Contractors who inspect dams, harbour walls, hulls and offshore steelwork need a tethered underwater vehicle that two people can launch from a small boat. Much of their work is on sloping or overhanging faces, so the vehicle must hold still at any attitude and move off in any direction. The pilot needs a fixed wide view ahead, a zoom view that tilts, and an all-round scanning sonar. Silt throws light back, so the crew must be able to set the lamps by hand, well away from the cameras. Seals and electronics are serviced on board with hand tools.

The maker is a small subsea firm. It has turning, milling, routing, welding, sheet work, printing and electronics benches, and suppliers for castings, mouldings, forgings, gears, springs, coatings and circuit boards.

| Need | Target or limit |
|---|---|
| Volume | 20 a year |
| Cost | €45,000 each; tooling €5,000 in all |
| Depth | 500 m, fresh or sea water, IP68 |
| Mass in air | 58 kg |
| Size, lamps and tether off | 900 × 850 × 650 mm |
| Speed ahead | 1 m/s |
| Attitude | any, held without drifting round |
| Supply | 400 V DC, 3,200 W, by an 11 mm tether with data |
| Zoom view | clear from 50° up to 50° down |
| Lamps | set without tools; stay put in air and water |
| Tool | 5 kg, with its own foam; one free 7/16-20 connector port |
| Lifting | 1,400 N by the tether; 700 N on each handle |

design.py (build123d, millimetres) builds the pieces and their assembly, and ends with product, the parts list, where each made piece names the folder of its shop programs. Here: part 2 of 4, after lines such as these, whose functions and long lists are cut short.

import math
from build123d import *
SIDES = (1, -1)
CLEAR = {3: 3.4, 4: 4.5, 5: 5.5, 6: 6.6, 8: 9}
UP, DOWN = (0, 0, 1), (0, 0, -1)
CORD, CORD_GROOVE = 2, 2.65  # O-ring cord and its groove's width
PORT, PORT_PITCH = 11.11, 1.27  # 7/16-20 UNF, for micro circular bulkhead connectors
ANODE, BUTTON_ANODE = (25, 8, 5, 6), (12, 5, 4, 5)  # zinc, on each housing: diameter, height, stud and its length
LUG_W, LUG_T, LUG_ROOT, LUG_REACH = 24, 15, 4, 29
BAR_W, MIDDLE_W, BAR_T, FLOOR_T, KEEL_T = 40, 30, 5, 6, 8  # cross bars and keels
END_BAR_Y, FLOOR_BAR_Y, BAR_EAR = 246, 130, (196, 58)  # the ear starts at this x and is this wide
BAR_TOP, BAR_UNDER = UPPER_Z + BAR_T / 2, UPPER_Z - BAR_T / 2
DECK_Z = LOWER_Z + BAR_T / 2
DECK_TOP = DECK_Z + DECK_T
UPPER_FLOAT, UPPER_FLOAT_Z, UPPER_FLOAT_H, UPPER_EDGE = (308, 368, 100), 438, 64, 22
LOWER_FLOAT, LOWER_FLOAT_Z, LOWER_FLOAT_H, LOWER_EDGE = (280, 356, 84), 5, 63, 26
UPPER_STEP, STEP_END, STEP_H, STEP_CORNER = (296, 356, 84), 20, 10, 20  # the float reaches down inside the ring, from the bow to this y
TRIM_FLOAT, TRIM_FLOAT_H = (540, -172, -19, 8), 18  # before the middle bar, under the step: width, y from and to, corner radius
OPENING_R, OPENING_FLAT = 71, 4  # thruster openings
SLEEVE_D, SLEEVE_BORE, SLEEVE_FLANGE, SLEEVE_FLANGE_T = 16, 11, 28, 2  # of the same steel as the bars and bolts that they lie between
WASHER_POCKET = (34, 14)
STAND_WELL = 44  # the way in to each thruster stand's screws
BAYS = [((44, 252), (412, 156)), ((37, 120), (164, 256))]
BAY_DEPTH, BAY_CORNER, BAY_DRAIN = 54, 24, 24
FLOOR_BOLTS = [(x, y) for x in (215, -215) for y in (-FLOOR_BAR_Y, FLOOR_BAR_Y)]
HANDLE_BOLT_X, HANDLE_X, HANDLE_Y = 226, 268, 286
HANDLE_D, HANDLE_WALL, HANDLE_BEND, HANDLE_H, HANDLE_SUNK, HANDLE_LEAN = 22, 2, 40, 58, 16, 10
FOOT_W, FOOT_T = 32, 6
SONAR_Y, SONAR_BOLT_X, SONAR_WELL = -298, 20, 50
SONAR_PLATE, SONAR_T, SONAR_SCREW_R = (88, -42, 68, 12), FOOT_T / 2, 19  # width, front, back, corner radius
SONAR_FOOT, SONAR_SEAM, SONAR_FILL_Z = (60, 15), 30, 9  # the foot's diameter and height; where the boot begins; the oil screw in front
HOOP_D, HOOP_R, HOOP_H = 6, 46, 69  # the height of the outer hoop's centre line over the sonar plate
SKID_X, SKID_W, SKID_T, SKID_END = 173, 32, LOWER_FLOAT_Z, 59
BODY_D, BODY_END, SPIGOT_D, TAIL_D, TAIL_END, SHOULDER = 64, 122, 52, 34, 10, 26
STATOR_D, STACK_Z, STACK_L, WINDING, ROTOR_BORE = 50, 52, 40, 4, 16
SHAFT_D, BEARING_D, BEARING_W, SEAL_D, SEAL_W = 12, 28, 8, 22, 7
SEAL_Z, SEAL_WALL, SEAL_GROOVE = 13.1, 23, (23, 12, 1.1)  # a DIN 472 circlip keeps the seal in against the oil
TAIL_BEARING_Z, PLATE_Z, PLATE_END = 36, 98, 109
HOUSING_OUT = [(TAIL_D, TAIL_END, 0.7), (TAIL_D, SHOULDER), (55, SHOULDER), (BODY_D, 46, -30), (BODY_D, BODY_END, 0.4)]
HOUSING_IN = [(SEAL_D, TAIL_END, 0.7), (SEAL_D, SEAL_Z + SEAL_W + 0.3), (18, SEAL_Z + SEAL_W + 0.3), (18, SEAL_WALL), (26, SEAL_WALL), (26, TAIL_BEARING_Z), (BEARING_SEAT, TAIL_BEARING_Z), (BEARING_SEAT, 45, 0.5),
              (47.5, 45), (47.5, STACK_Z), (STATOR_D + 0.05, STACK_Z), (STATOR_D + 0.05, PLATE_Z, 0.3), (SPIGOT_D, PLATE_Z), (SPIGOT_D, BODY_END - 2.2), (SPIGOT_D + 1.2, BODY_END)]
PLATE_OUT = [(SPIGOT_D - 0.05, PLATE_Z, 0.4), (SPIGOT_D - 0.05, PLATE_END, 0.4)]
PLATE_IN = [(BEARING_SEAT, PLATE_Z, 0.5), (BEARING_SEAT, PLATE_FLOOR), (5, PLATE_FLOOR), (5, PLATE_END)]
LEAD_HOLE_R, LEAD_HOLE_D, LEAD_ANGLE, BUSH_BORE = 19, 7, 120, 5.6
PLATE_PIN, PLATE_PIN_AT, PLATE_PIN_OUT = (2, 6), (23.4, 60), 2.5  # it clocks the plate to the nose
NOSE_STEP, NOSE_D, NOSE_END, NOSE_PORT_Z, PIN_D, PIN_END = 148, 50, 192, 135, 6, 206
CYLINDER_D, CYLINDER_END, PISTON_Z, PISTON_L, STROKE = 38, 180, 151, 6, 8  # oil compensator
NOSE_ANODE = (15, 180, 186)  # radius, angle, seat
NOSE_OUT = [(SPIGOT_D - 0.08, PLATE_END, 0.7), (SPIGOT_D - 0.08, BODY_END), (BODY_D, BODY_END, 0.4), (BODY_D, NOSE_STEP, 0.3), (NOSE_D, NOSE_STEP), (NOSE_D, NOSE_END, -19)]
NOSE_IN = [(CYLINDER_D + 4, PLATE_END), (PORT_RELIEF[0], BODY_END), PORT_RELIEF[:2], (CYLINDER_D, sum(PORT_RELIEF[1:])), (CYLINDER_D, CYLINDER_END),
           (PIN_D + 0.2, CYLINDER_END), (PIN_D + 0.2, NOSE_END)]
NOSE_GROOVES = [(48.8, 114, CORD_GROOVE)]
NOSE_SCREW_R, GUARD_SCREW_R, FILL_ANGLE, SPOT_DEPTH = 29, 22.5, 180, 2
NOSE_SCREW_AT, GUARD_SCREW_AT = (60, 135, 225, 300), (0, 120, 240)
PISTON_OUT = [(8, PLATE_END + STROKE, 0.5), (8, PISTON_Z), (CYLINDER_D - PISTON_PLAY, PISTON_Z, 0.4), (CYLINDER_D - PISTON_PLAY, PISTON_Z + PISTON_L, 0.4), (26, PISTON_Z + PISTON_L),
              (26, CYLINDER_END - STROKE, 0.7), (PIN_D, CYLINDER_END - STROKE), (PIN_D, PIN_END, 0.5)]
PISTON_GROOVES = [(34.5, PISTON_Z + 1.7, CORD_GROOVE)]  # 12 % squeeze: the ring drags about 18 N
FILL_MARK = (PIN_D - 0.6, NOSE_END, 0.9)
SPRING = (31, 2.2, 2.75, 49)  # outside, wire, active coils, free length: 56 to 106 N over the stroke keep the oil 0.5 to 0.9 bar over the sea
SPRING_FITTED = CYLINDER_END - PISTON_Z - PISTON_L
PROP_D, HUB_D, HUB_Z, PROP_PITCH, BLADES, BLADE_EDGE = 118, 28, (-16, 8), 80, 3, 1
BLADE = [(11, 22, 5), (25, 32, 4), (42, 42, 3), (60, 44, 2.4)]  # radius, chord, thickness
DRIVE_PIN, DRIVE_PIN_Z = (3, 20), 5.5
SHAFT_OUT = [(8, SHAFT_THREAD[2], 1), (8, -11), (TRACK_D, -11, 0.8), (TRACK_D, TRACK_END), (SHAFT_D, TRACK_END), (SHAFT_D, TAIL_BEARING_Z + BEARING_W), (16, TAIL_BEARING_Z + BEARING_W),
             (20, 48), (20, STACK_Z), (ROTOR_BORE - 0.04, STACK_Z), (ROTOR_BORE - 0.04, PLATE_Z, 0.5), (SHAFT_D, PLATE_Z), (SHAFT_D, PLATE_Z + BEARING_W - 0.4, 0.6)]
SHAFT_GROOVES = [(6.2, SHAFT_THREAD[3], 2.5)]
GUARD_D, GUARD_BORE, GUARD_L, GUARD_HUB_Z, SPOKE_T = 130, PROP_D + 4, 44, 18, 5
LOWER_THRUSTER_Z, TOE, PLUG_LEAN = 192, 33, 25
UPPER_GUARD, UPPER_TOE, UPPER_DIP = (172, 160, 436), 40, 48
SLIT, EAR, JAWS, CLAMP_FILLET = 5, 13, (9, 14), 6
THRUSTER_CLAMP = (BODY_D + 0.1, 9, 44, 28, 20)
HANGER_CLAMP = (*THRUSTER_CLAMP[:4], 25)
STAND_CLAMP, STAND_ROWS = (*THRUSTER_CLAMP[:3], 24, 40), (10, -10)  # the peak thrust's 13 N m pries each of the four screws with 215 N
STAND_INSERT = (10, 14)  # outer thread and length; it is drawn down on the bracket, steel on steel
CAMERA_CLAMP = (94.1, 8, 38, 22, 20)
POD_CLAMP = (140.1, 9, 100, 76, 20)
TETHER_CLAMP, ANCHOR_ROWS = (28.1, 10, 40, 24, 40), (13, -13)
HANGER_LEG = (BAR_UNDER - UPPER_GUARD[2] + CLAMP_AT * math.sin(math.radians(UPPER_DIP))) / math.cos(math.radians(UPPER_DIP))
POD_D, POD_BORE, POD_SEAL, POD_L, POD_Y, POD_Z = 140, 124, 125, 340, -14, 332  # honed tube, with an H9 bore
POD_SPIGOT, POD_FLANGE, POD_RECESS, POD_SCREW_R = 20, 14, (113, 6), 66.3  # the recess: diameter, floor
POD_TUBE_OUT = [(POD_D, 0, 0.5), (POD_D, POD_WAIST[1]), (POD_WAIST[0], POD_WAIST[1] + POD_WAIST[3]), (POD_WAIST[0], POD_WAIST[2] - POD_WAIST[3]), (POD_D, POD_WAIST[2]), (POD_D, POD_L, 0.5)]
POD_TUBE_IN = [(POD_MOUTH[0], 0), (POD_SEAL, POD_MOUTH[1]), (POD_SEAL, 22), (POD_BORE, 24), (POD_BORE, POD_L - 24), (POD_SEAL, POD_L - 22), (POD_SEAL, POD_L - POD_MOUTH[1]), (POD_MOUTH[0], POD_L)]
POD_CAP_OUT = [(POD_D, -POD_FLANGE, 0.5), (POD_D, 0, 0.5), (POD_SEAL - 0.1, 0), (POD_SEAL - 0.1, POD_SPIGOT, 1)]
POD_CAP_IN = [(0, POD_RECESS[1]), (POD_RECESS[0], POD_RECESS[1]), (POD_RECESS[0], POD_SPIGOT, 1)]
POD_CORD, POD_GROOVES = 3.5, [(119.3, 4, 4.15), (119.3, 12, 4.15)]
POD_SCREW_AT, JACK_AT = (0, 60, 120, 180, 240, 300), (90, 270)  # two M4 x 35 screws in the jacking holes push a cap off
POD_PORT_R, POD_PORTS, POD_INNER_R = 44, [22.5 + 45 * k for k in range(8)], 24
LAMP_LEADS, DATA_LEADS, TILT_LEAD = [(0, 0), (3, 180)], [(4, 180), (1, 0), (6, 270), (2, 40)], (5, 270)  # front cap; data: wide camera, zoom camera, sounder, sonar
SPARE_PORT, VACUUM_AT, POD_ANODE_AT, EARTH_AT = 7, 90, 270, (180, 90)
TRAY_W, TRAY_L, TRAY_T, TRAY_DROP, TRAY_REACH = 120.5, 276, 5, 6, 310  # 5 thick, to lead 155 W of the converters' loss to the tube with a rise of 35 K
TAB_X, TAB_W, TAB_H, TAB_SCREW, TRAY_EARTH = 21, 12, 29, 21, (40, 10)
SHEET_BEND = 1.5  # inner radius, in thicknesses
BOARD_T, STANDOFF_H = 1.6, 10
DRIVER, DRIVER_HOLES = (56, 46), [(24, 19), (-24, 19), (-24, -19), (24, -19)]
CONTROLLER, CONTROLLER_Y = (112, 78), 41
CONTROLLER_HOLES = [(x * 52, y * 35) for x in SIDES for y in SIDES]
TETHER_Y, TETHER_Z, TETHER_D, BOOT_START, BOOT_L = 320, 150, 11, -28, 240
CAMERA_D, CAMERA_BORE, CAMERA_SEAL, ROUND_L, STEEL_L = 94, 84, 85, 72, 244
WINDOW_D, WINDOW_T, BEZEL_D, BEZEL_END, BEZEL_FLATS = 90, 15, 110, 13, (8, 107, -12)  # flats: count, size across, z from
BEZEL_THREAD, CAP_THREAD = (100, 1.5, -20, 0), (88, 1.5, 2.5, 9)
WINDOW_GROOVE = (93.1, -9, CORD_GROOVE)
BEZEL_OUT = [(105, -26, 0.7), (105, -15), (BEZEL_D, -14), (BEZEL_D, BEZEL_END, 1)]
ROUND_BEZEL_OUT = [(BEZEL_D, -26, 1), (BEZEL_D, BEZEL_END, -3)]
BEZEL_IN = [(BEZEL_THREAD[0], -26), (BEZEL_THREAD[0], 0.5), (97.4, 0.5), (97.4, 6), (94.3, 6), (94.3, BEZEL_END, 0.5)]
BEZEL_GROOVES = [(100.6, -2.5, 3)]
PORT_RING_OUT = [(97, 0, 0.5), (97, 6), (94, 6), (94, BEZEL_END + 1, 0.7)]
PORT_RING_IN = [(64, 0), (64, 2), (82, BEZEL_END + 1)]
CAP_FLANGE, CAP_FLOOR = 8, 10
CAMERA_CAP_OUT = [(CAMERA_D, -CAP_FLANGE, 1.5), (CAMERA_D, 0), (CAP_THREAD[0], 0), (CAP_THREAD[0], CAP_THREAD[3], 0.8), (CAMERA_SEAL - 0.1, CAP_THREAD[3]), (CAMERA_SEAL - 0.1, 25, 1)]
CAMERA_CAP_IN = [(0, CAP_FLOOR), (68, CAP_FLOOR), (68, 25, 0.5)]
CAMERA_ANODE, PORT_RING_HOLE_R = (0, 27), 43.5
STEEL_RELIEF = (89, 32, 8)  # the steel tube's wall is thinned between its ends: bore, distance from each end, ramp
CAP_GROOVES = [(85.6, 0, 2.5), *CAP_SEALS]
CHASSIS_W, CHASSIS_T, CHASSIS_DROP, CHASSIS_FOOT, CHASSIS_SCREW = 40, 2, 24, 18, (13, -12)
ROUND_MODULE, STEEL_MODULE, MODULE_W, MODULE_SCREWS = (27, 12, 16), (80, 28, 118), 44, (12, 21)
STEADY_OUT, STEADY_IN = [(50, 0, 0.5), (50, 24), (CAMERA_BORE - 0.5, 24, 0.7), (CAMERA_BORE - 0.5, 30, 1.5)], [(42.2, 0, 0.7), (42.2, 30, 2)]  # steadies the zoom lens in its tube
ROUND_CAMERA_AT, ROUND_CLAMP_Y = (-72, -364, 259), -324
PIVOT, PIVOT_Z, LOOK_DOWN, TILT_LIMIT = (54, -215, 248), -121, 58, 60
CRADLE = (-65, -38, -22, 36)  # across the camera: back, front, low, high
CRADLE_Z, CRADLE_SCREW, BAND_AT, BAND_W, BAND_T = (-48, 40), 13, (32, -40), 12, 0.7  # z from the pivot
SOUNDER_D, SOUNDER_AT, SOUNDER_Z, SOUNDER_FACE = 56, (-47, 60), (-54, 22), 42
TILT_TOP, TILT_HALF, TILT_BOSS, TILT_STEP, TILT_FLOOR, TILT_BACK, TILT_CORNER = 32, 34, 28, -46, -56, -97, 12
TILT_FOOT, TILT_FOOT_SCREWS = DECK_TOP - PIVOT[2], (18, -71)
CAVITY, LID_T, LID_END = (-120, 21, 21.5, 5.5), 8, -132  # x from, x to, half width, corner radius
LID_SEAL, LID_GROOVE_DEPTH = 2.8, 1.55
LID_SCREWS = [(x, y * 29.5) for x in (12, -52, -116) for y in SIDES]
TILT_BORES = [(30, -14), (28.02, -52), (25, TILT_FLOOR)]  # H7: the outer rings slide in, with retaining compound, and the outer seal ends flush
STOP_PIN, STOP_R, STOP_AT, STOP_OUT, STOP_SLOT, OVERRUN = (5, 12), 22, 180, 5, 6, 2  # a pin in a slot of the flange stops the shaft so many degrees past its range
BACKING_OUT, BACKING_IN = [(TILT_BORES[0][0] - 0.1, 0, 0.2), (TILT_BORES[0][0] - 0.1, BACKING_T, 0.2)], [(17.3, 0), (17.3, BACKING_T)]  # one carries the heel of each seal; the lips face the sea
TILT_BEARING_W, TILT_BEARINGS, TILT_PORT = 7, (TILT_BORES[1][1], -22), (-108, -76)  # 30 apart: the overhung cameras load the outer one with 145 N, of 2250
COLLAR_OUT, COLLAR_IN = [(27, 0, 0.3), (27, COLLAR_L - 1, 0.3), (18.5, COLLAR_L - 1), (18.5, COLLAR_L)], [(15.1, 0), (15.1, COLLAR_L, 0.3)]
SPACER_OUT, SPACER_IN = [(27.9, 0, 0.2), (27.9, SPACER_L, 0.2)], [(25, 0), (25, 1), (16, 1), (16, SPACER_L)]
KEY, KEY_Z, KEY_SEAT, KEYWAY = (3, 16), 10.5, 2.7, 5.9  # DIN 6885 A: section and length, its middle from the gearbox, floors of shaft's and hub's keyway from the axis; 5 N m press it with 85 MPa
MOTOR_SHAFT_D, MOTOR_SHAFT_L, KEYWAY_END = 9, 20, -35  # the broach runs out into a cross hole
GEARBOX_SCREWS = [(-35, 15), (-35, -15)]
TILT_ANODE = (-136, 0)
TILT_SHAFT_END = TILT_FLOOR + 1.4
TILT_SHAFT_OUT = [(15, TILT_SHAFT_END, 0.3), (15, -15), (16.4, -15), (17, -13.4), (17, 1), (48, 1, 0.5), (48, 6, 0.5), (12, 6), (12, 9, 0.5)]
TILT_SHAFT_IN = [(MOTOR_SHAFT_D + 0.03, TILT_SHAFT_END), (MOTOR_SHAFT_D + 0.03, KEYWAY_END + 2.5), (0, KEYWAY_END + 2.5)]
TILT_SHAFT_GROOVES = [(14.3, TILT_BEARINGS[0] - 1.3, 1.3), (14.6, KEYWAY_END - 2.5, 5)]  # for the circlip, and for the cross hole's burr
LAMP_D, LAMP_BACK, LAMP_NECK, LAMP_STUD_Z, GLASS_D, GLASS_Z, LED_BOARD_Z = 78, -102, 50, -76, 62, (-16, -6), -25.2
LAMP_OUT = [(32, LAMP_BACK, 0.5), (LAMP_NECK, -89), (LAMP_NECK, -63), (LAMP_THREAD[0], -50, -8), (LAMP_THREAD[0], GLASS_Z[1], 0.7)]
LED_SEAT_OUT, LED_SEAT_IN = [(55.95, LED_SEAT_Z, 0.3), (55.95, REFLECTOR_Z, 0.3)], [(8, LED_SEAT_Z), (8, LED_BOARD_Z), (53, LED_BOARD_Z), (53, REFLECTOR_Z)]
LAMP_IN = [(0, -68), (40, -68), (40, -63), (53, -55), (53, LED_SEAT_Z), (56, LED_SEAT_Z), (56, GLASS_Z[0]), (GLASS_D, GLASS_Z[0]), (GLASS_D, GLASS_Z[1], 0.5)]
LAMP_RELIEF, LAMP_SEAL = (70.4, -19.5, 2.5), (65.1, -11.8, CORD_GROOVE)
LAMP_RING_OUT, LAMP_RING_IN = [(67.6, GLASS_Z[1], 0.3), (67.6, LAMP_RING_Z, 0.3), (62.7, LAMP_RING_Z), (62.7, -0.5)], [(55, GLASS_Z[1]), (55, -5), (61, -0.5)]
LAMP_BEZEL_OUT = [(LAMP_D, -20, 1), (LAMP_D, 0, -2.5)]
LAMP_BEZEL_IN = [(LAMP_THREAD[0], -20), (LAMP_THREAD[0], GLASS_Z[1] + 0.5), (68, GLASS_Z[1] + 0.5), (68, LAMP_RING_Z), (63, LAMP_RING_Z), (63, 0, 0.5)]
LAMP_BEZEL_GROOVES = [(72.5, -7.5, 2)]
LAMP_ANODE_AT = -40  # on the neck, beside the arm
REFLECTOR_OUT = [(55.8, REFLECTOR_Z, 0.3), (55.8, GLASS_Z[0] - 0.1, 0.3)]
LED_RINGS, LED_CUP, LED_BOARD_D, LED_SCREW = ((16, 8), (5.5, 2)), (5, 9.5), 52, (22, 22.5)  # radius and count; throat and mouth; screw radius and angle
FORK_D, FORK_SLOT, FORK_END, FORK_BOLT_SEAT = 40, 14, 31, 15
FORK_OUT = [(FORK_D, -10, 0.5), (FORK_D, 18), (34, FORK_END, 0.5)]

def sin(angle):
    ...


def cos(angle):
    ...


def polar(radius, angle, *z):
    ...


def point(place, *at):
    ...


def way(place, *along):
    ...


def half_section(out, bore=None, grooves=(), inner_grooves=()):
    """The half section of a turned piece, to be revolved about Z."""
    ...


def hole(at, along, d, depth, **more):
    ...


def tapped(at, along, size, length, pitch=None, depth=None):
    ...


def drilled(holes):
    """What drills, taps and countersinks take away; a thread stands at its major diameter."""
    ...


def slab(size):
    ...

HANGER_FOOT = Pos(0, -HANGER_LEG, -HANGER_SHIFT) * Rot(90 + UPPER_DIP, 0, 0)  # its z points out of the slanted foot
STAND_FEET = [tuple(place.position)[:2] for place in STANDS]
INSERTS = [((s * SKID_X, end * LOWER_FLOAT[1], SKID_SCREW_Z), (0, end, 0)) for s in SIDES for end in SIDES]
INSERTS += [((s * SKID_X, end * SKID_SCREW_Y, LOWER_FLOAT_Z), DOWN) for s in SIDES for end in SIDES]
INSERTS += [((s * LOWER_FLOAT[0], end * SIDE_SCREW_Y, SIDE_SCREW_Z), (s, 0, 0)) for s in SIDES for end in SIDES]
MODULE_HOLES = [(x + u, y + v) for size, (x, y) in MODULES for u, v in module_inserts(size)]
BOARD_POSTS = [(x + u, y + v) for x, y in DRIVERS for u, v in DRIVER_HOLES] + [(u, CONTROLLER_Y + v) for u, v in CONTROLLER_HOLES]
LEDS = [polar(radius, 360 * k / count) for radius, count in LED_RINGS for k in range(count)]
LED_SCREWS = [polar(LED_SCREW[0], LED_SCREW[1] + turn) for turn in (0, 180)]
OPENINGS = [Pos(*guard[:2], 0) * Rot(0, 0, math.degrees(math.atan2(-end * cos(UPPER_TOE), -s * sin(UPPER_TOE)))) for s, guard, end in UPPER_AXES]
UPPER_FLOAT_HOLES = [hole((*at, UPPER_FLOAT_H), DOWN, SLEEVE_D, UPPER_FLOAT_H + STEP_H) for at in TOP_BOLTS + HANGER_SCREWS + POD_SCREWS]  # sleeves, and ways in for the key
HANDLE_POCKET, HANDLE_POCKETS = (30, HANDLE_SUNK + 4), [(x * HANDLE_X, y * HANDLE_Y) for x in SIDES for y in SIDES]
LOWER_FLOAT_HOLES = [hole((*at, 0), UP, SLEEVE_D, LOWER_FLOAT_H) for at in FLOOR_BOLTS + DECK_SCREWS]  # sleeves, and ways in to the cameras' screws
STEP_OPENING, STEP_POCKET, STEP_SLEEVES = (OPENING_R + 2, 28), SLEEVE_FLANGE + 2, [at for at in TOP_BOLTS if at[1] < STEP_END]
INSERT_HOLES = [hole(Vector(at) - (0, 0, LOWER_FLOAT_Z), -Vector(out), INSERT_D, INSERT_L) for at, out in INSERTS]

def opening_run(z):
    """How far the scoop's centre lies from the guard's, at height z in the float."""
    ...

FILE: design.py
def opening_outline(z):
    """Upright toward the nose, and a slanted scoop along the jet."""
    run = opening_run(z)
    with BuildSketch(Plane.XY.offset(z)) as mouth:
        with BuildLine():
            CenterArc((0, 0), OPENING_R, 90, 180)
            Line((0, -OPENING_R), (run, -OPENING_R))
            EllipticalCenterArc((run, 0), OPENING_R / sin(UPPER_DIP), OPENING_R, start_angle=-90, arc_size=180)
            Line((run, OPENING_R), (0, OPENING_R))
        make_face()
    return mouth.sketch


def step_outline():
    """What reaches down inside the ring, clear of the four guards."""
    radius, run = STEP_OPENING
    with BuildSketch() as plan:
        add(slab(UPPER_STEP))
        with Locations((0, STEP_END)):
            Rectangle(2 * UPPER_FLOAT[0], UPPER_FLOAT[1], align=(Align.CENTER, Align.MIN), mode=Mode.SUBTRACT)
        with Locations(*OPENINGS):
            with Locations((run / 2, 0)):
                SlotCenterToCenter(run, 2 * radius, mode=Mode.SUBTRACT)
        fillet(plan.vertices().group_by(Axis.Y)[-1], STEP_CORNER)
    return plan.sketch


def make_upper_float():
    with BuildPart() as opening:
        loft([opening_outline(-1), opening_outline(UPPER_FLOAT_H + 1)], ruled=True)
    with BuildPart() as block:
        extrude(slab(UPPER_FLOAT), UPPER_FLOAT_H)
        fillet(block.edges().group_by(Axis.Z)[-1], UPPER_EDGE)
        with Locations(*OPENINGS):
            add(opening.part, mode=Mode.SUBTRACT)
        extrude(step_outline(), -STEP_H)
        with BuildSketch():
            with Locations(*STEP_SLEEVES):
                Circle(STEP_POCKET / 2)
        extrude(amount=-STEP_H, mode=Mode.SUBTRACT)
        with BuildSketch(Plane.XY.offset(UPPER_FLOAT_H)):
            with Locations(*HANDLE_POCKETS):
                Circle(HANDLE_POCKET[0] / 2)
        extrude(amount=-HANDLE_POCKET[1], mode=Mode.SUBTRACT)
        with BuildSketch():
            with Locations((0, SONAR_Y)):
                Circle(SONAR_WELL / 2)
        extrude(amount=UPPER_FLOAT_H, both=True, mode=Mode.SUBTRACT)
        add(drilled(UPPER_FLOAT_HOLES), mode=Mode.SUBTRACT)
    return block.part


def trim_float_outline():
    width, start, end, corner = TRIM_FLOAT
    with BuildSketch() as plan:
        add(step_outline())
        with Locations((0, start)):
            Rectangle(width, end - start, align=(Align.CENTER, Align.MIN), mode=Mode.INTERSECT)
        fillet(plan.vertices().group_by(Axis.Y)[0] + plan.vertices().group_by(Axis.Y)[-1], corner)
    return plan.sketch


def make_trim_float():
    with BuildPart() as block:
        extrude(trim_float_outline(), TRIM_FLOAT_H)
    return block.part


def bay_outline():
    with BuildSketch() as plan:
        for centre, size in BAYS:
            with Locations(centre):
                Rectangle(*size)
        fillet(plan.vertices(), BAY_CORNER)
    return plan.sketch


def make_lower_float():
    with BuildPart() as block:
        extrude(slab(LOWER_FLOAT), LOWER_FLOAT_H)
        fillet(block.edges().group_by(Axis.Z)[0], LOWER_EDGE)
        with BuildSketch():
            with Locations(*FLOOR_BOLTS):
                Circle(WASHER_POCKET[0] / 2)
        extrude(amount=WASHER_POCKET[1], mode=Mode.SUBTRACT)
        with Locations(*STAND_FEET):
            Hole(STAND_WELL / 2)
        extrude(Pos(0, 0, LOWER_FLOAT_H) * bay_outline(), -BAY_DEPTH, mode=Mode.SUBTRACT)
        with Locations(BAYS[0][0]):
            Hole(BAY_DRAIN / 2)
        add(drilled(LOWER_FLOAT_HOLES + INSERT_HOLES), mode=Mode.SUBTRACT)
    return block.part


def sleeve_outline(stub, shank):
    """The shank is bonded into the float, which lies on the flange; the stub stands on the bar."""
    outside = [(SLEEVE_D, -stub, 0.4), (SLEEVE_D, -SLEEVE_FLANGE_T), (SLEEVE_FLANGE, -SLEEVE_FLANGE_T, 0.4), (SLEEVE_FLANGE, 0, 0.4), (SLEEVE_D - 0.1, 0), (SLEEVE_D - 0.1, shank, 0.4)]
    return outside, [(SLEEVE_BORE, -stub), (SLEEVE_BORE, shank)]


UPPER_SLEEVE = sleeve_outline(UPPER_FLOAT_Z - BAR_TOP, UPPER_FLOAT_H)
LOWER_SLEEVE = sleeve_outline(DECK_Z - FLOOR_T - LOWER_FLOAT_Z - LOWER_FLOAT_H, LOWER_FLOAT_H - WASHER_POCKET[1])


def turned(*outlines):
    with BuildPart() as piece:
        revolve(half_section(*outlines), Axis.Z)
    return piece.part


def make_upper_sleeve():
    return turned(*UPPER_SLEEVE)


def make_lower_sleeve():
    return turned(*LOWER_SLEEVE)


SKID_HOLES = [hole(Vector(0, *at[1:]) + Vector(out) * SKID_T, -Vector(out), CLEAR[5], SKID_T + 1, countersink=11.2) for at, out in INSERTS[:8] if at[0] > 0]


def make_skid():
    with BuildPart() as skid:
        with BuildSketch(Plane.YZ):
            with Locations((0, LOWER_FLOAT_Z + LOWER_FLOAT_H)):
                RectangleRounded(2 * (LOWER_FLOAT[1] + SKID_T), 2 * (LOWER_FLOAT_H + SKID_T), LOWER_EDGE + SKID_T)
                RectangleRounded(2 * LOWER_FLOAT[1], 2 * LOWER_FLOAT_H, LOWER_EDGE, mode=Mode.SUBTRACT)
            Rectangle(4 * LOWER_FLOAT[1], 2 * SKID_END, mode=Mode.INTERSECT)
        extrude(amount=SKID_W / 2, both=True)
        add(drilled(SKID_HOLES), mode=Mode.SUBTRACT)
    return skid.part


def make_handle_foot():
    span = HANDLE_X - HANDLE_BOLT_X
    with BuildPart() as foot:
        with BuildSketch():
            SlotCenterPoint((span / 2, 0), (span, 0), FOOT_W)
            Circle(CLEAR[8] / 2, mode=Mode.SUBTRACT)
            with Locations((span, 0)):
                Circle(HANDLE_D / 2 + 0.75, mode=Mode.SUBTRACT)  # the tube leans in this hole
        extrude(amount=FOOT_T)
    return foot.part


SONAR_SCREWS = [polar(SONAR_SCREW_R, 45 + 90 * k) for k in range(4)]


def masthead_plate(opening, holes, d):
    width, front, back, corner = SONAR_PLATE
    with BuildPart() as plate:
        with BuildSketch():
            with Locations((0, (front + back) / 2)):
                RectangleRounded(width, back - front, corner)
            Circle(opening / 2, mode=Mode.SUBTRACT)
            with Locations(*holes):
                Circle(d / 2, mode=Mode.SUBTRACT)
            with Locations(*[(s * SONAR_BOLT_X, -END_BAR_Y - SONAR_Y) for s in SIDES]):
                Circle(CLEAR[8] / 2, mode=Mode.SUBTRACT)
        extrude(amount=SONAR_T)
    return plate.part


def make_sonar_plate():
    return masthead_plate(24, SONAR_SCREWS, CLEAR[4])


def make_hoop_plate():
    return masthead_plate(SONAR_FOOT[0] + 3, [polar(HOOP_R, 45 + 90 * k) for k in range(4)], HOOP_D + 0.2)


# Slit clamps: the bore runs along z, the leg toward -y and the ear toward +x
def clamp_outline(clamp, leg, ears=(1,)):
    bore, wall, width = clamp[:3]
    reach = bore / 2 + wall + EAR
    with BuildSketch() as plan:
        Circle(bore / 2 + wall)
        Rectangle(width, leg, align=(Align.CENTER, Align.MAX))
        with Locations(*[(s * reach / 2, (JAWS[0] - JAWS[1]) / 2) for s in ears]):
            Rectangle(reach, sum(JAWS) + SLIT)
        fillet(plan.vertices().filter_by(lambda v: v.Y > -leg + 0.01 and (-width if len(ears) == 1 else 0.01 - reach) < v.X < reach - 0.01), CLAMP_FILLET)
    return plan.sketch


def clamp_screw(clamp, side=1, row=0):
    return Pos(side * (clamp[0] / 2 + clamp[1] + EAR / 2), SLIT / 2 + JAWS[0], row) * Rot(-90, 0, 0)


def jaw_holes(screw):
    """Through the upper jaw, and tapped in the lower one."""
    return [hole(screw.position, (0, -1, 0), CLEAR[5], JAWS[0] + 1), tapped(point(screw, 0, 0, -JAWS[0] - SLIT), (0, -1, 0), 5, JAWS[1] + 2, depth=JAWS[1] + 3.5)]


def foot_holes(clamp, foot, rows, size=6):
    return [tapped(point(foot, s * clamp[3] / 2, row, 0), way(foot, *DOWN), size, 17) for row in rows for s in SIDES]


def clamp_holes(clamp, foot):
    return jaw_holes(clamp_screw(clamp)) + foot_holes(clamp, foot, (0,))


def square_foot(leg):
    return Pos(0, -leg, 0) * Rot(90, 0, 0)


def slit_clamp(clamp, leg, foot=None):
    with BuildPart() as piece:
        extrude(clamp_outline(clamp, leg), clamp[4] / 2, both=True)
        Cylinder(clamp[0] / 2, clamp[4], mode=Mode.SUBTRACT)
        chamfer(piece.edges().filter_by(GeomType.CIRCLE).filter_by(lambda e: abs(e.radius - clamp[0] / 2) < 0.01), 0.5)
        Box(2 * clamp[0], SLIT, clamp[4], align=(Align.MIN, Align.CENTER, Align.CENTER), mode=Mode.SUBTRACT)
        if foot:
            split(bisect_by=Plane(foot), keep=Keep.BOTTOM)
        add(drilled(clamp_holes(clamp, foot or square_foot(leg))), mode=Mode.SUBTRACT)
    return piece.part


def half_outline(clamp, leg, cap):
    """A split clamp's saddle or its cap: what it holds is laid in from above."""
    with BuildSketch() as plan:
        add(clamp_outline(clamp, leg, SIDES))
        Circle(clamp[0] / 2, mode=Mode.SUBTRACT)
        with Locations((0, SLIT / 2 if cap else -SLIT / 2)):
            Rectangle(4 * clamp[0], 2 * leg, align=(Align.CENTER, Align.MIN if cap else Align.MAX), mode=Mode.INTERSECT)
    return plan.sketch


def half_holes(clamp, leg, rows, foot, cap):
    holes = [jaw_holes(clamp_screw(clamp, s, row))[not cap] for row in rows for s in SIDES]
    return holes if cap else holes + foot_holes(clamp, square_foot(leg), *foot)


def clamp_half(clamp, leg, rows, foot, cap):
    with BuildPart() as piece:
        extrude(half_outline(clamp, leg, cap), clamp[4] / 2, both=True)
        add(drilled(half_holes(clamp, leg, rows, foot, cap)), mode=Mode.SUBTRACT)
    return piece.part


THRUSTER_STAND = (STAND_CLAMP, LOWER_THRUSTER_Z - DECK_Z, (0,), (STAND_ROWS, STAND_INSERT[0]))  # clamp, leg, rows of the cap's screws, rows and thread in the foot
STAND_CAP = (THRUSTER_CLAMP, *THRUSTER_STAND[1:])
THRUSTER_HANGER = (HANGER_CLAMP, HANGER_LEG + 22, HANGER_FOOT)
ROUND_CAMERA_STAND = (CAMERA_CLAMP, ROUND_CAMERA_AT[2] - DECK_TOP)
POD_HANGER = (POD_CLAMP, BAR_UNDER - POD_Z)
TETHER_ANCHOR = (TETHER_CLAMP, TETHER_Z - DECK_Z, ANCHOR_ROWS, (ANCHOR_ROWS, 6))


def make_thruster_stand():
    return clamp_half(*THRUSTER_STAND, cap=False)


def make_stand_cap():
    return clamp_half(*STAND_CAP, cap=True)


def make_thruster_hanger():
    return slit_clamp(*THRUSTER_HANGER)


def make_camera_stand():
    return slit_clamp(*ROUND_CAMERA_STAND)


def make_pod_hanger():
    return slit_clamp(*POD_HANGER)


def make_tether_anchor():
    return clamp_half(*TETHER_ANCHOR, cap=False)


def make_anchor_cap():
    return clamp_half(*TETHER_ANCHOR, cap=True)


# Thruster
HOUSING_HOLES = [tapped(polar(GUARD_SCREW_R, a, SHOULDER), UP, 4, 10) for a in GUARD_SCREW_AT] + [tapped(polar(NOSE_SCREW_R, a, BODY_END), DOWN, 3, 10.5) for a in NOSE_SCREW_AT]
PLATE_HOLES = [hole(polar(LEAD_HOLE_R, a, PLATE_END), DOWN, LEAD_HOLE_D, PLATE_END - PLATE_Z + 1) for a in (0, 120, 240)]
PLATE_HOLES += [hole(polar(*PLATE_PIN_AT, PLATE_END), DOWN, PLATE_PIN[0] - 0.2, PLATE_PIN[1], ream=PLATE_PIN[0] - 0.02)]
NOSE_SEAT = BODY_D / 2 - SPOT_DEPTH
NOSE_HOLES = [hole(polar(NOSE_SCREW_R, a, NOSE_STEP), DOWN, CLEAR[3], NOSE_STEP - BODY_END + 0.1) for a in NOSE_SCREW_AT]
NOSE_HOLES += [hole((BODY_D / 2, 0, NOSE_PORT_Z), (-1, 0, 0), 22, SPOT_DEPTH, angle=180), tapped((NOSE_SEAT, 0, NOSE_PORT_Z), (-1, 0, 0), PORT, 15, PORT_PITCH),
               hole(polar(BODY_D / 2, FILL_ANGLE, NOSE_PORT_Z), polar(-1, FILL_ANGLE, 0), 11, SPOT_DEPTH, angle=180), tapped(polar(NOSE_SEAT, FILL_ANGLE, NOSE_PORT_Z), polar(-1, FILL_ANGLE, 0), 5, 13.5),
               hole(polar(*PLATE_PIN_AT, PLATE_END), UP, PLATE_PIN[0] + 0.2, PLATE_PIN_OUT + 0.5), tapped(polar(*NOSE_ANODE), DOWN, BUTTON_ANODE[2], NOSE_ANODE[2] - CYLINDER_END + 1.5),
               hole((7, 0, NOSE_END), DOWN, 3, NOSE_END - CYLINDER_END + 1)]  # the last lets the sea in behind the piston
ANODE_SEAT = BUTTON_ANODE[0] + 1
SHAFT_HOLES = [hole((SHAFT_D / 2, 0, DRIVE_PIN_Z), (-1, 0, 0), DRIVE_PIN[0] - 0.2, SHAFT_D + 2, ream=DRIVE_PIN[0] - 0.02)]


def make_motor_housing():
    with BuildPart() as housing:
        revolve(half_section(HOUSING_OUT, HOUSING_IN, (), [SEAL_GROOVE]), Axis.Z)
        add(drilled(HOUSING_HOLES), mode=Mode.SUBTRACT)
    return housing.part


def make_bearing_plate():
    with BuildPart() as plate:
        revolve(half_section(PLATE_OUT, PLATE_IN), Axis.Z)
        add(drilled(PLATE_HOLES), mode=Mode.SUBTRACT)
    return plate.part


def make_motor_nose():
    with BuildPart() as nose:
        revolve(half_section(NOSE_OUT, NOSE_IN, NOSE_GROOVES), Axis.Z)
        with Locations(polar(*NOSE_ANODE)):
            Cylinder(ANODE_SEAT / 2, NOSE_END - NOSE_ANODE[2], align=(Align.CENTER, Align.CENTER, Align.MIN), mode=Mode.SUBTRACT)
        add(drilled(NOSE_HOLES), mode=Mode.SUBTRACT)
    return nose.part


def make_compensator_piston():
    return turned(PISTON_OUT, None, [*PISTON_GROOVES, FILL_MARK])


def make_compensator_spring():
    return ring(SPRING[0] - 2 * SPRING[1], SPRING[0], SPRING_FITTED)


def make_propeller_shaft():
    with BuildPart() as shaft:
        revolve(half_section(SHAFT_OUT, None, SHAFT_GROOVES), Axis.Z)
        add(drilled(SHAFT_HOLES), mode=Mode.SUBTRACT)
    return shaft.part


def propeller(hand):
    with BuildPart() as blade:
        for radius, chord, thickness in BLADE:
            angle = hand * math.degrees(math.atan(PROP_PITCH / (2 * math.pi * radius)))
            with BuildSketch(Plane((radius, 0, sum(HUB_Z) / 2), x_dir=(0, cos(angle), sin(angle)), z_dir=(1, 0, 0))):
                with BuildLine():
                    for s in SIDES:
                        ThreePointArc((-s * chord / 2, s * BLADE_EDGE / 2), (0, s * thickness / 2), (s * chord / 2, s * BLADE_EDGE / 2))
                        Line((s * chord / 2, s * BLADE_EDGE / 2), (s * chord / 2, -s * BLADE_EDGE / 2))
                make_face()
        loft()
        Cylinder(PROP_D / 2, GUARD_L, mode=Mode.INTERSECT)
    with BuildPart() as prop:
        revolve(half_section([(HUB_D, HUB_Z[0], -4), (HUB_D, HUB_Z[1], 0.5)], [(8.4, HUB_Z[0]), (8.4, -12), (SHAFT_D + 0.3, -12), (SHAFT_D + 0.3, HUB_Z[1], 0.5)]), Axis.Z)
        with PolarLocations(0, BLADES, 90):
            add(blade.part)
        with Locations((0, 0, DRIVE_PIN_Z - DRIVE_PIN[0] / 2)):
            Box(DRIVE_PIN[1] + 2, DRIVE_PIN[0] + 0.3, 2 * DRIVE_PIN[0], align=(Align.CENTER, Align.CENTER, Align.MIN), mode=Mode.SUBTRACT)
    return prop.part


def make_right_propeller():
    return propeller(1)


def make_left_propeller():
    return propeller(-1)

def make_guard():
    hub_d = HOUSING_OUT[2][0]
    with BuildPart() as spoke:
        with BuildSketch(Plane.XZ):
            Polygon((hub_d / 2 - 2, GUARD_HUB_Z), (GUARD_BORE / 2 + 1.5, GUARD_HUB_Z - 8), (GUARD_BORE / 2 + 1.5, GUARD_HUB_Z + 1), (hub_d / 2 - 2, SHOULDER), align=None)
        extrude(amount=SPOKE_T / 2, both=True)
    with BuildPart() as guard:
        revolve(half_section([(GUARD_D - 3, -GUARD_L / 2, -1), (GUARD_D, 8, -60), (GUARD_D, GUARD_L / 2, -1.5)], [(GUARD_BORE, -GUARD_L / 2, -1), (GUARD_BORE, GUARD_L / 2, -1.8)]), Axis.Z)
        revolve(half_section([(hub_d, GUARD_HUB_Z, 0.5), (hub_d, SHOULDER)], [(TAIL_D + 0.3, GUARD_HUB_Z), (TAIL_D + 0.3, SHOULDER, 0.7)]), Axis.Z)
        with PolarLocations(0, 3, 60):
            add(spoke.part)
        add(drilled([hole(polar(GUARD_SCREW_R, a, GUARD_HUB_Z), UP, CLEAR[4], SHOULDER - GUARD_HUB_Z) for a in GUARD_SCREW_AT]), mode=Mode.SUBTRACT)
    return guard.part


# Electronics pod
POD_TUBE_HOLES = [tapped(polar(POD_SCREW_R, a, z), along, 4, 12.5) for z, along in ((0, UP), (POD_L, DOWN)) for a in POD_SCREW_AT]
CAP_PLATE = POD_FLANGE + POD_RECESS[1]


def on_cap(end, radius, angle, z=-POD_FLANGE):
    """A place on the front (0) or the rear cap (1), in the cap's own frame."""
    return polar(radius, angle if end else -angle, z)


def pod_port(at):
    return tapped(at, UP, PORT, 12, PORT_PITCH, CAP_PLATE + 1)


def plain_port(at, d=11.3):
    return hole(at, UP, d, CAP_PLATE + 1)


def anode_hole(at, along, anode=ANODE):
    return tapped(at, along, anode[2], anode[3] + 1.5)


CAP_HOLES = [hole(polar(POD_SCREW_R, a, -POD_FLANGE), UP, CLEAR[4], POD_FLANGE + 0.1) for a in POD_SCREW_AT] + [tapped(polar(POD_SCREW_R, a, -POD_FLANGE), UP, 4, POD_FLANGE + 1.5) for a in JACK_AT]
FRONT_CAP_HOLES = CAP_HOLES + [plain_port(on_cap(0, POD_PORT_R, POD_PORTS[k])) for k, _ in LAMP_LEADS + DATA_LEADS] + [pod_port(on_cap(0, POD_PORT_R, POD_PORTS[k])) for k in (TILT_LEAD[0], SPARE_PORT)]
FRONT_CAP_HOLES += [pod_port(on_cap(0, 0, 0)), pod_port(on_cap(0, POD_INNER_R, VACUUM_AT)), anode_hole(on_cap(0, POD_INNER_R, POD_ANODE_AT), UP)]
REAR_CAP_HOLES = CAP_HOLES + [plain_port(on_cap(1, POD_PORT_R, a)) for a in POD_PORTS] + [plain_port(on_cap(1, 0, 0), 16)]
EARTH_HOLES = [tapped(on_cap(end, POD_INNER_R, angle, POD_RECESS[1]), DOWN, 4, 10) for end, angle in enumerate(EARTH_AT)]
TRAY_SCREW_HOLES = [tapped((s * TAB_X, TAB_SCREW - TRAY_DROP, POD_RECESS[1]), DOWN, 4, 10) for s in SIDES]


def make_pod_tube():
    with BuildPart() as tube:
        revolve(half_section(POD_TUBE_OUT, POD_TUBE_IN), Axis.Z)
        add(drilled(POD_TUBE_HOLES), mode=Mode.SUBTRACT)
    return tube.part


def pod_cap(holes):
    with BuildPart() as cap:
        revolve(half_section(POD_CAP_OUT, POD_CAP_IN, POD_GROOVES), Axis.Z)
        add(drilled(holes), mode=Mode.SUBTRACT)
    return cap.part


def make_pod_front_cap():
    return pod_cap(FRONT_CAP_HOLES + EARTH_HOLES[:1])


def make_pod_rear_cap():
    return pod_cap(REAR_CAP_HOLES + TRAY_SCREW_HOLES + EARTH_HOLES[1:])


def bent_strip(reach, height, thickness):
    """The side view of sheet that runs to y = reach and bends up there."""
    with BuildSketch(Plane.YZ) as side:
        RectangleRounded(2 * reach, 4 * height, (SHEET_BEND + 1) * thickness, align=(Align.CENTER, Align.MIN))
        with Locations((0, thickness)):
            RectangleRounded(2 * (reach - thickness), 4 * height, SHEET_BEND * thickness, align=(Align.CENTER, Align.MIN), mode=Mode.SUBTRACT)
        Rectangle(2 * reach, height, align=(Align.MIN, Align.MIN), mode=Mode.INTERSECT)
    return side.sketch


TRAY_HOLES = [(at, 4.2) for at in BOARD_POSTS] + [(at, CLEAR[3]) for at in MODULE_HOLES]
TRAY_EARTH_HOLE = tapped((*TRAY_EARTH, TRAY_T), DOWN, 4, TRAY_T + 1.5)


def make_tray():
    with BuildPart() as tab:
        extrude(bent_strip(TRAY_REACH, TAB_H, TRAY_T), TAB_W / 2, both=True)
        add(drilled([hole((0, TRAY_REACH, TAB_SCREW), (0, -1, 0), CLEAR[4], TRAY_T)]), mode=Mode.SUBTRACT)
    with BuildPart() as tray:
        Box(TRAY_W, TRAY_L, TRAY_T, align=(Align.CENTER, Align.MIN, Align.MIN))
        with Locations((TAB_X, 0), (-TAB_X, 0)):
            add(tab.part)
        with BuildSketch():
            for at, d in TRAY_HOLES:
                with Locations(at):
                    Circle(d / 2)
        extrude(amount=TRAY_T, mode=Mode.SUBTRACT)
        add(drilled([TRAY_EARTH_HOLE]), mode=Mode.SUBTRACT)
    return tray.part


def bare_board(size, holes):
    with BuildPart() as board:
        with BuildSketch():
            Rectangle(*size) if isinstance(size, tuple) else Circle(size / 2)
            with Locations(*holes):
                Circle(1.6, mode=Mode.SUBTRACT)
        extrude(amount=BOARD_T)
    return board.part


def make_driver_board():
    return bare_board(DRIVER, DRIVER_HOLES)


def make_control_board():
    return bare_board(CONTROLLER, CONTROLLER_HOLES)


def make_led_board():
    return bare_board(LED_BOARD_D, LED_SCREWS)


# Cameras
def camera_tube(length, relief=None):
    """Outline, bore and inner grooves."""
    out = [(CAMERA_D, -length, 0.5), (CAMERA_D, BEZEL_THREAD[2] - 3), (BEZEL_THREAD[0], BEZEL_THREAD[2]), (BEZEL_THREAD[0], 0, 1)]
    thinned = [(CAMERA_BORE, relief[1] - length), (relief[0], sum(relief[1:]) - length), (relief[0], -sum(relief[1:])), (CAMERA_BORE, -relief[1])] if relief else []
    bore = [(CAP_THREAD[0], -length), (CAP_THREAD[0], 12 - length), (CAMERA_SEAL + 1.5, 12 - length), (CAMERA_SEAL, 14.4 - length), (CAMERA_SEAL, 26 - length), (CAMERA_BORE, 27 - length),
            *thinned, (CAMERA_BORE, -WINDOW_T), (WINDOW_D, -WINDOW_T), (WINDOW_D, 0, 0.7)]
    return out, bore, (), [(CAP_THREAD[0] + 0.5, 9.5 - length, 2.5), WINDOW_GROOVE]


def make_round_camera_tube():
    return turned(*camera_tube(ROUND_L))


def make_steel_camera_tube():
    return turned(*camera_tube(STEEL_L, STEEL_RELIEF))


def make_round_bezel():
    return turned(ROUND_BEZEL_OUT, BEZEL_IN, (), BEZEL_GROOVES)


def make_faceted_bezel():
    count, across, start = BEZEL_FLATS
    with BuildPart() as bezel:
        revolve(half_section(BEZEL_OUT, BEZEL_IN, (), BEZEL_GROOVES), Axis.Z)
        with BuildSketch(Plane.XY.offset(start)):
            Circle(BEZEL_D)
            RegularPolygon(across / 2, count, major_radius=False, rotation=180 / count, mode=Mode.SUBTRACT)
        extrude(amount=BEZEL_END - start, mode=Mode.SUBTRACT)
    return bezel.part


def make_lens_steady():
    return turned(STEADY_OUT, STEADY_IN)


PORT_RING_HOLES = [hole((0, s * PORT_RING_HOLE_R, PORT_RING_OUT[-1][1]), DOWN, 3, 2) for s in SIDES]


def make_port_ring():
    with BuildPart() as port_ring:
        revolve(half_section(PORT_RING_OUT, PORT_RING_IN), Axis.Z)
        add(drilled(PORT_RING_HOLES), mode=Mode.SUBTRACT)
    return port_ring.part


CAMERA_CAP_HOLES = [tapped((0, 0, -CAP_FLANGE), UP, PORT, 12, PORT_PITCH, CAP_FLANGE + CAP_FLOOR + 1)] + [hole((s * 35, 0, -CAP_FLANGE), UP, 5, 5) for s in SIDES]  # two for a pin spanner
CAMERA_CAP_HOLES += [anode_hole((*CAMERA_ANODE, -CAP_FLANGE), UP)]
CHASSIS_SCREWS = [(s * CHASSIS_SCREW[0], CHASSIS_SCREW[1]) for s in SIDES]
CHASSIS_SCREW_HOLES = [tapped((*at, CAP_FLOOR), DOWN, 3, 7.5) for at in CHASSIS_SCREWS]


def make_camera_cap():
    with BuildPart() as cap:
        revolve(half_section(CAMERA_CAP_OUT, CAMERA_CAP_IN, CAP_GROOVES), Axis.Z)
        add(drilled(CAMERA_CAP_HOLES + CHASSIS_SCREW_HOLES), mode=Mode.SUBTRACT)
    return cap.part


def chassis_reach(module):
    return module[2] + module[0] - CAP_FLOOR


def chassis(module):
    reach = chassis_reach(module)
    with BuildPart() as bracket:
        extrude(bent_strip(reach, CHASSIS_FOOT, CHASSIS_T), CHASSIS_W / 2, both=True)
        add(drilled([hole((x, reach, CHASSIS_DROP + y), (0, -1, 0), CLEAR[3], CHASSIS_T) for x, y in CHASSIS_SCREWS]), mode=Mode.SUBTRACT)
        add(drilled([hole((0, module[0] - z, 0), UP, CLEAR[3], CHASSIS_T) for z in MODULE_SCREWS]), mode=Mode.SUBTRACT)
    return bracket.part


def make_short_chassis():
    return chassis(ROUND_MODULE)


def make_long_chassis():
    return chassis(STEEL_MODULE)


CRADLE_HOLES = [hole((CRADLE[0], 0, 0), (1, 0, 0), 12.1, 3.5, angle=180)]
for z in (CRADLE_SCREW, -CRADLE_SCREW):
    CRADLE_HOLES += [hole((-CAMERA_D / 2, 0, z), (-1, 0, 0), 9.5, 7, angle=180), hole((-CAMERA_D / 2 - 7, 0, z), (-1, 0, 0), CLEAR[5], 12)]
CRADLE_ROUNDS = (4, 2)


def cradle_outline():
    back, front, low, high = CRADLE
    with BuildSketch() as plan:
        with Locations((back, low)):
            Rectangle(front - back, high - low, align=(Align.MIN, Align.MIN))
        fillet(plan.vertices().group_by(Axis.X)[0].sort_by(Axis.Y)[0], CRADLE_ROUNDS[0])
        fillet(plan.vertices().group_by(Axis.X)[0].sort_by(Axis.Y)[-1], CRADLE_ROUNDS[1])
        Circle(CAMERA_D / 2, mode=Mode.SUBTRACT)
        with Locations(SOUNDER_AT):
            Circle(SOUNDER_D / 2, mode=Mode.SUBTRACT)
    return plan.sketch


def make_cradle():
    with BuildPart() as cradle:
        extrude(Pos(0, 0, CRADLE_Z[0]) * cradle_outline(), CRADLE_Z[1] - CRADLE_Z[0])
        add(drilled([{**h, "at": Vector(h["at"]) - Vector(h["along"]), "depth": h["depth"] + 1} for h in CRADLE_HOLES]), mode=Mode.SUBTRACT)
    return cradle.part


# Tilt unit
LID_SCREW_HOLES = [tapped((*at, TILT_BACK), UP, 4, 10) for at in LID_SCREWS]
GEARBOX_HOLES = [hole((*at, TILT_STEP), DOWN, CLEAR[4], TILT_STEP - TILT_FLOOR + 1) for at in GEARBOX_SCREWS]
TILT_SIDE_HOLES = [tapped((TILT_FOOT, s * TILT_FOOT_SCREWS[0], TILT_FOOT_SCREWS[1]), (1, 0, 0), 6, 16) for s in SIDES]
TILT_SIDE_HOLES += [tapped((TILT_PORT[0], -TILT_HALF, TILT_PORT[1]), (0, 1, 0), PORT, TILT_HALF - CAVITY[2] + 3, PORT_PITCH)]
TILT_FACE_HOLES = [hole(polar(STOP_R, STOP_AT, 0), DOWN, STOP_PIN[0] - 0.2, STOP_PIN[1] - STOP_OUT + 2, ream=STOP_PIN[0] - 0.02), anode_hole((*TILT_ANODE, TILT_STEP), DOWN)]
TILT_RANGE = (LOOK_DOWN - TILT_LIMIT, LOOK_DOWN + TILT_LIMIT)
STOP_ARC = [STOP_AT + end - s * (OVERRUN - math.degrees((STOP_SLOT - STOP_PIN[0]) / 2 / STOP_R)) for end, s in zip(TILT_RANGE, SIDES)]
FLANGE_Z = (TILT_SHAFT_OUT[-4][1], TILT_SHAFT_OUT[-3][1])
LID_HOLES = [hole((*at, LID_T), DOWN, CLEAR[4], LID_T + 1) for at in LID_SCREWS]
TILT_SHAFT_HOLES = [tapped(polar(s * CRADLE_SCREW, 90 + LOOK_DOWN, 6), DOWN, 5, 7) for s in SIDES] + [hole((7.5, 0, KEYWAY_END), (-1, 0, 0), 4, 5.5)]


def tilt_outline(end, half, round_end=False):
    with BuildSketch() as plan:
        with Locations((TILT_TOP, 0)):
            Rectangle(TILT_TOP - end, 2 * half, align=(Align.MAX, Align.CENTER))
        fillet(plan.vertices() if round_end else plan.vertices().group_by(Axis.X)[-1], TILT_CORNER)
    return plan.sketch


def cavity_outline(more=0):
    start, end, half, corner = CAVITY
    with BuildSketch() as plan:
        with Locations(((start + end) / 2, 0)):
            RectangleRounded(end - start + 2 * more, 2 * (half + more), corner + more)
    return plan.sketch


def make_tilt_housing():
    with BuildPart() as housing:
        extrude(Pos(0, 0, TILT_BACK) * tilt_outline(TILT_FOOT, TILT_HALF), TILT_STEP - TILT_BACK)
        extrude(tilt_outline(-TILT_BOSS, TILT_BOSS, True), TILT_STEP)
        extrude(Pos(0, 0, TILT_BACK) * cavity_outline(), TILT_FLOOR - TILT_BACK, mode=Mode.SUBTRACT)
        with BuildSketch(Plane.XY.offset(TILT_BACK)):
            add(cavity_outline(LID_SEAL + CORD_GROOVE / 2))
            add(cavity_outline(LID_SEAL - CORD_GROOVE / 2), mode=Mode.SUBTRACT)
        extrude(amount=LID_GROOVE_DEPTH, mode=Mode.SUBTRACT)
        for d, z in TILT_BORES:
            Cylinder(d / 2, -z, align=(Align.CENTER, Align.CENTER, Align.MAX), mode=Mode.SUBTRACT)
        chamfer(housing.edges().filter_by(GeomType.CIRCLE).group_by(Axis.Z)[-1].sort_by(SortBy.RADIUS)[-1], 0.7)
        add(drilled(LID_SCREW_HOLES + GEARBOX_HOLES + TILT_SIDE_HOLES + TILT_FACE_HOLES), mode=Mode.SUBTRACT)
    return housing.part


def make_tilt_lid():
    with BuildPart() as lid:
        extrude(tilt_outline(LID_END, TILT_HALF, True), LID_T)
        add(drilled(LID_HOLES), mode=Mode.SUBTRACT)
    return lid.part


def make_seal_backing_ring():
    return turned(BACKING_OUT, BACKING_IN)


def make_thrust_collar():
    return turned(COLLAR_OUT, COLLAR_IN)


def make_bearing_spacer():
    return turned(SPACER_OUT, SPACER_IN)


def stop_slot():
    with BuildSketch() as plan:
        SlotArc(Edge.make_circle(STOP_R, start_angle=STOP_ARC[0], end_angle=STOP_ARC[1]), STOP_SLOT)
    return plan.sketch


def make_tilt_shaft():
    with BuildPart() as shaft:
        revolve(half_section(TILT_SHAFT_OUT, TILT_SHAFT_IN, TILT_SHAFT_GROOVES), Axis.Z)
        extrude(Pos(0, 0, FLANGE_Z[0]) * stop_slot(), FLANGE_Z[1] - FLANGE_Z[0], dir=UP, mode=Mode.SUBTRACT)
        add(drilled(TILT_SHAFT_HOLES), mode=Mode.SUBTRACT)
        with Locations((0, 0, TILT_SHAFT_END)):
            Box(KEYWAY, KEY[0], KEYWAY_END - TILT_SHAFT_END, align=(Align.MIN, Align.CENTER, Align.MIN), mode=Mode.SUBTRACT)
    return shaft.part


# Lamps
LAMP_HOLES = [tapped((0, 0, LAMP_BACK), UP, PORT, 12, PORT_PITCH, LAMP_IN[0][1] - LAMP_BACK + 1), hole((0, -LAMP_NECK / 2, LAMP_STUD_Z), (0, 1, 0), 18, 1, angle=180), tapped((0, 1 - LAMP_NECK / 2, LAMP_STUD_Z), (0, 1, 0), 8, 11)]
LAMP_ANODE = polar(LAMP_NECK / 2 - 1, LAMP_ANODE_AT, LAMP_STUD_Z)
LAMP_HOLES += [hole(polar(LAMP_NECK / 2, LAMP_ANODE_AT, LAMP_STUD_Z), polar(-1, LAMP_ANODE_AT, 0), ANODE_SEAT, 1, angle=180), anode_hole(LAMP_ANODE, polar(-1, LAMP_ANODE_AT, 0), BUTTON_ANODE)]
LED_SEAT_HOLES = [tapped((*at, LED_BOARD_Z), DOWN, 3, 5.5) for at in LED_SCREWS]
REFLECTOR_T = REFLECTOR_OUT[1][1] - REFLECTOR_OUT[0][1]
REFLECTOR_HOLES = [hole((*at, REFLECTOR_OUT[1][1]), DOWN, LED_CUP[0], REFLECTOR_T + 1, countersink=LED_CUP[1]) for at in LEDS]
REFLECTOR_HOLES += [hole((*at, REFLECTOR_OUT[0][1]), UP, 5.8, 2) for at in LED_SCREWS]  # these go over the screw heads, and clock it
FORK_HOLES = [hole((-FORK_D / 2, 0, 0), (1, 0, 0), 11, FORK_D / 2 - FORK_BOLT_SEAT, angle=180), hole((-FORK_BOLT_SEAT, 0, 0), (1, 0, 0), 6.2, FORK_BOLT_SEAT - LUG_T / 2 + 1),
              tapped((FORK_D / 2, 0, 0), (-1, 0, 0), 6, (FORK_D - LUG_T) / 2 + 2.5), tapped((0, 0, FORK_END), DOWN, 8, FORK_END - FORK_SLOT + 3)]


def make_lamp_body():
    with BuildPart() as body:
        revolve(half_section(LAMP_OUT, LAMP_IN, [LAMP_RELIEF], [LAMP_SEAL]), Axis.Z)
        add(drilled(LAMP_HOLES), mode=Mode.SUBTRACT)
    return body.part


def make_led_seat():
    with BuildPart() as seat:
        revolve(half_section(LED_SEAT_OUT, LED_SEAT_IN), Axis.Z)
        add(drilled(LED_SEAT_HOLES), mode=Mode.SUBTRACT)
    return seat.part


def make_lamp_bezel():
    return turned(LAMP_BEZEL_OUT, LAMP_BEZEL_IN, (), LAMP_BEZEL_GROOVES)


def make_lamp_ring():
    return turned(LAMP_RING_OUT, LAMP_RING_IN)


def make_reflector():
    with BuildPart() as reflector:
        revolve(half_section(REFLECTOR_OUT), Axis.Z)
        add(drilled(REFLECTOR_HOLES), mode=Mode.SUBTRACT)
    return reflector.part


def make_arm_fork():
    with BuildPart() as fork:
        revolve(half_section(FORK_OUT), Axis.Z)
        with Locations((0, 0, FORK_SLOT)):
            Box(LUG_T + 0.1, FORK_D, FORK_D, align=(Align.CENTER, Align.CENTER, Align.MAX), mode=Mode.SUBTRACT)
        add(drilled(FORK_HOLES), mode=Mode.SUBTRACT)
    return fork.part


# Bought parts. Screws without a lock nut go in with threadlocker. Where they meet aluminium in the sea they take zinc paste instead, on bare threads and seats,
# so that each housing is one conductor with its anode
HEADS = {3: (5.5, 2.5), 4: (7, 3), 5: (8.5, 4), 6: (10, 5), 8: (13, 6)}  # ISO 4762: head and key
FOOT_OF = (Align.CENTER, Align.CENTER, Align.MIN)


def ring(bore, outside, height):
    return turned([(outside, 0), (outside, height)], [(bore, 0), (bore, height)] if bore else None)


def with_socket(outline, key, top, depth):
    with BuildPart() as screw:
        revolve(half_section(outline), Axis.Z)
        with BuildSketch(Plane.XY.offset(top)):
            RegularPolygon(key / 2, 6, major_radius=False)
        extrude(amount=-depth, mode=Mode.SUBTRACT)
    return screw.part


def make_cap_screw(d, length):
    return with_socket([(d, -length, min(0.12 * d, 0.6)), (d, 0), (HEADS[d][0], 0), (HEADS[d][0], d, 0.08 * d)], HEADS[d][1], d, 0.55 * d)


def make_button_screw(length):
    return with_socket([(3, -length, 0.36), (3, 0), (5.7, 0), (5.7, 0.25), (4.6, 1.1), (2.6, 1.65)], 2, 1.65, 1)


def make_skid_screw():
    return with_socket([(5, -16, 0.6), (5, -3.1), (11.2, 0)], 3, 0, 1.9)


def make_tilt_key():
    with BuildPart() as key:
        with BuildSketch():
            SlotOverall(KEY[1], KEY[0])
        extrude(amount=KEY[0])
    return key.part


def make_lock_nut():
    with BuildPart() as nut:
        with BuildSketch():
            RegularPolygon(6.5, 6, major_radius=False)
        extrude(amount=6.8)
        revolve(half_section([(12.2, 6.8), (12.2, 9.2, 0.9)]), Axis.Z)
        Cylinder(4, 30, mode=Mode.SUBTRACT)
    return nut.part


def make_o_ring(bore, cord):
    with BuildPart() as o_ring:
        Torus((bore + cord) / 2, cord / 2)
    return o_ring.part


def make_lid_o_ring():
    path = cavity_outline(LID_SEAL).wire()
    with BuildPart() as o_ring:
        with BuildSketch(Plane(path @ 0, z_dir=path % 0)):
            Circle(CORD / 2)
        sweep(path=path)
    return o_ring.part


def make_shaft_seal(d, outside, width, excluder=False):
    r, h = d / 2, (outside - d) / 2
    case = [(0.93, 0), (1, 0.1), (1, 0.9), (0.93, 1), (0.76, 1), (0.72, 0.95), (0.72, 0.28)]
    lip = [(0.3, 0.28), (0.25, 0.42), (0.3, 0.56), (0.3, 0.76), (0.36, 0.8), (0.36, 0.88), (0.3, 0.95), (0.23, 0.95), (0, 0.72), (0.205, 0.28), *[(0.21, 0.18), (0, 0.1), (0, 0.04)] * excluder, (0.22, 0)]
    with BuildPart() as seal:
        with BuildSketch(Plane.XZ):
            Polygon(*[(r + a * h, b * width) for a, b in case], *[(r + a * width, b * width) for a, b in lip], align=None)
        revolve(axis=Axis.Z)
    return seal.part


def make_circlip():
    with BuildPart() as clip:
        with BuildSketch():
            with Locations((0, 0.44)):
                Circle(8.91)
            with Locations((-3.35, -4.3), (3.35, -4.3)):
                Rectangle(3.4, 10, align=(Align.CENTER, Align.MAX))
            Circle(10.75, mode=Mode.INTERSECT)
            Circle(TILT_SHAFT_GROOVES[0][0] / 2, mode=Mode.SUBTRACT)
            Rectangle(3.3, 15, align=(Align.CENTER, Align.MAX), mode=Mode.SUBTRACT)
            with Locations((-3.35, -8.4), (3.35, -8.4)):
                Circle(0.85, mode=Mode.SUBTRACT)
        extrude(amount=1)
    return clip.part


def make_seal_circlip():
    outer, back, lug, gap, eye = SEAL_GROOVE[0] / 2, 2.5, 4.2, 5.1, 2
    with BuildPart() as clip:
        with BuildSketch():
            Circle(outer + back)
            with Locations((0, -0.2 * back)):
                Circle(outer - 0.8 * back, mode=Mode.SUBTRACT)
            with PolarLocations(outer - lug + eye, 2, 240, 120):
                Circle(eye)
                Rectangle(lug, 2 * eye, align=(Align.MIN, Align.CENTER))
                Circle(eye / 2, mode=Mode.SUBTRACT)
            Circle(outer, mode=Mode.INTERSECT)
            Rectangle(gap, 2 * outer, align=(Align.CENTER, Align.MAX), mode=Mode.SUBTRACT)
        extrude(amount=1)
    return clip.part


def make_stator():
    return turned([(46.5, -WINDING, 1), (46.5, 0), (STATOR_D, 0), (STATOR_D, STACK_L), (46.5, STACK_L), (46.5, STACK_L + WINDING, 1)], [(36, -WINDING), (35, 0), (35, STACK_L), (36, STACK_L + WINDING)])
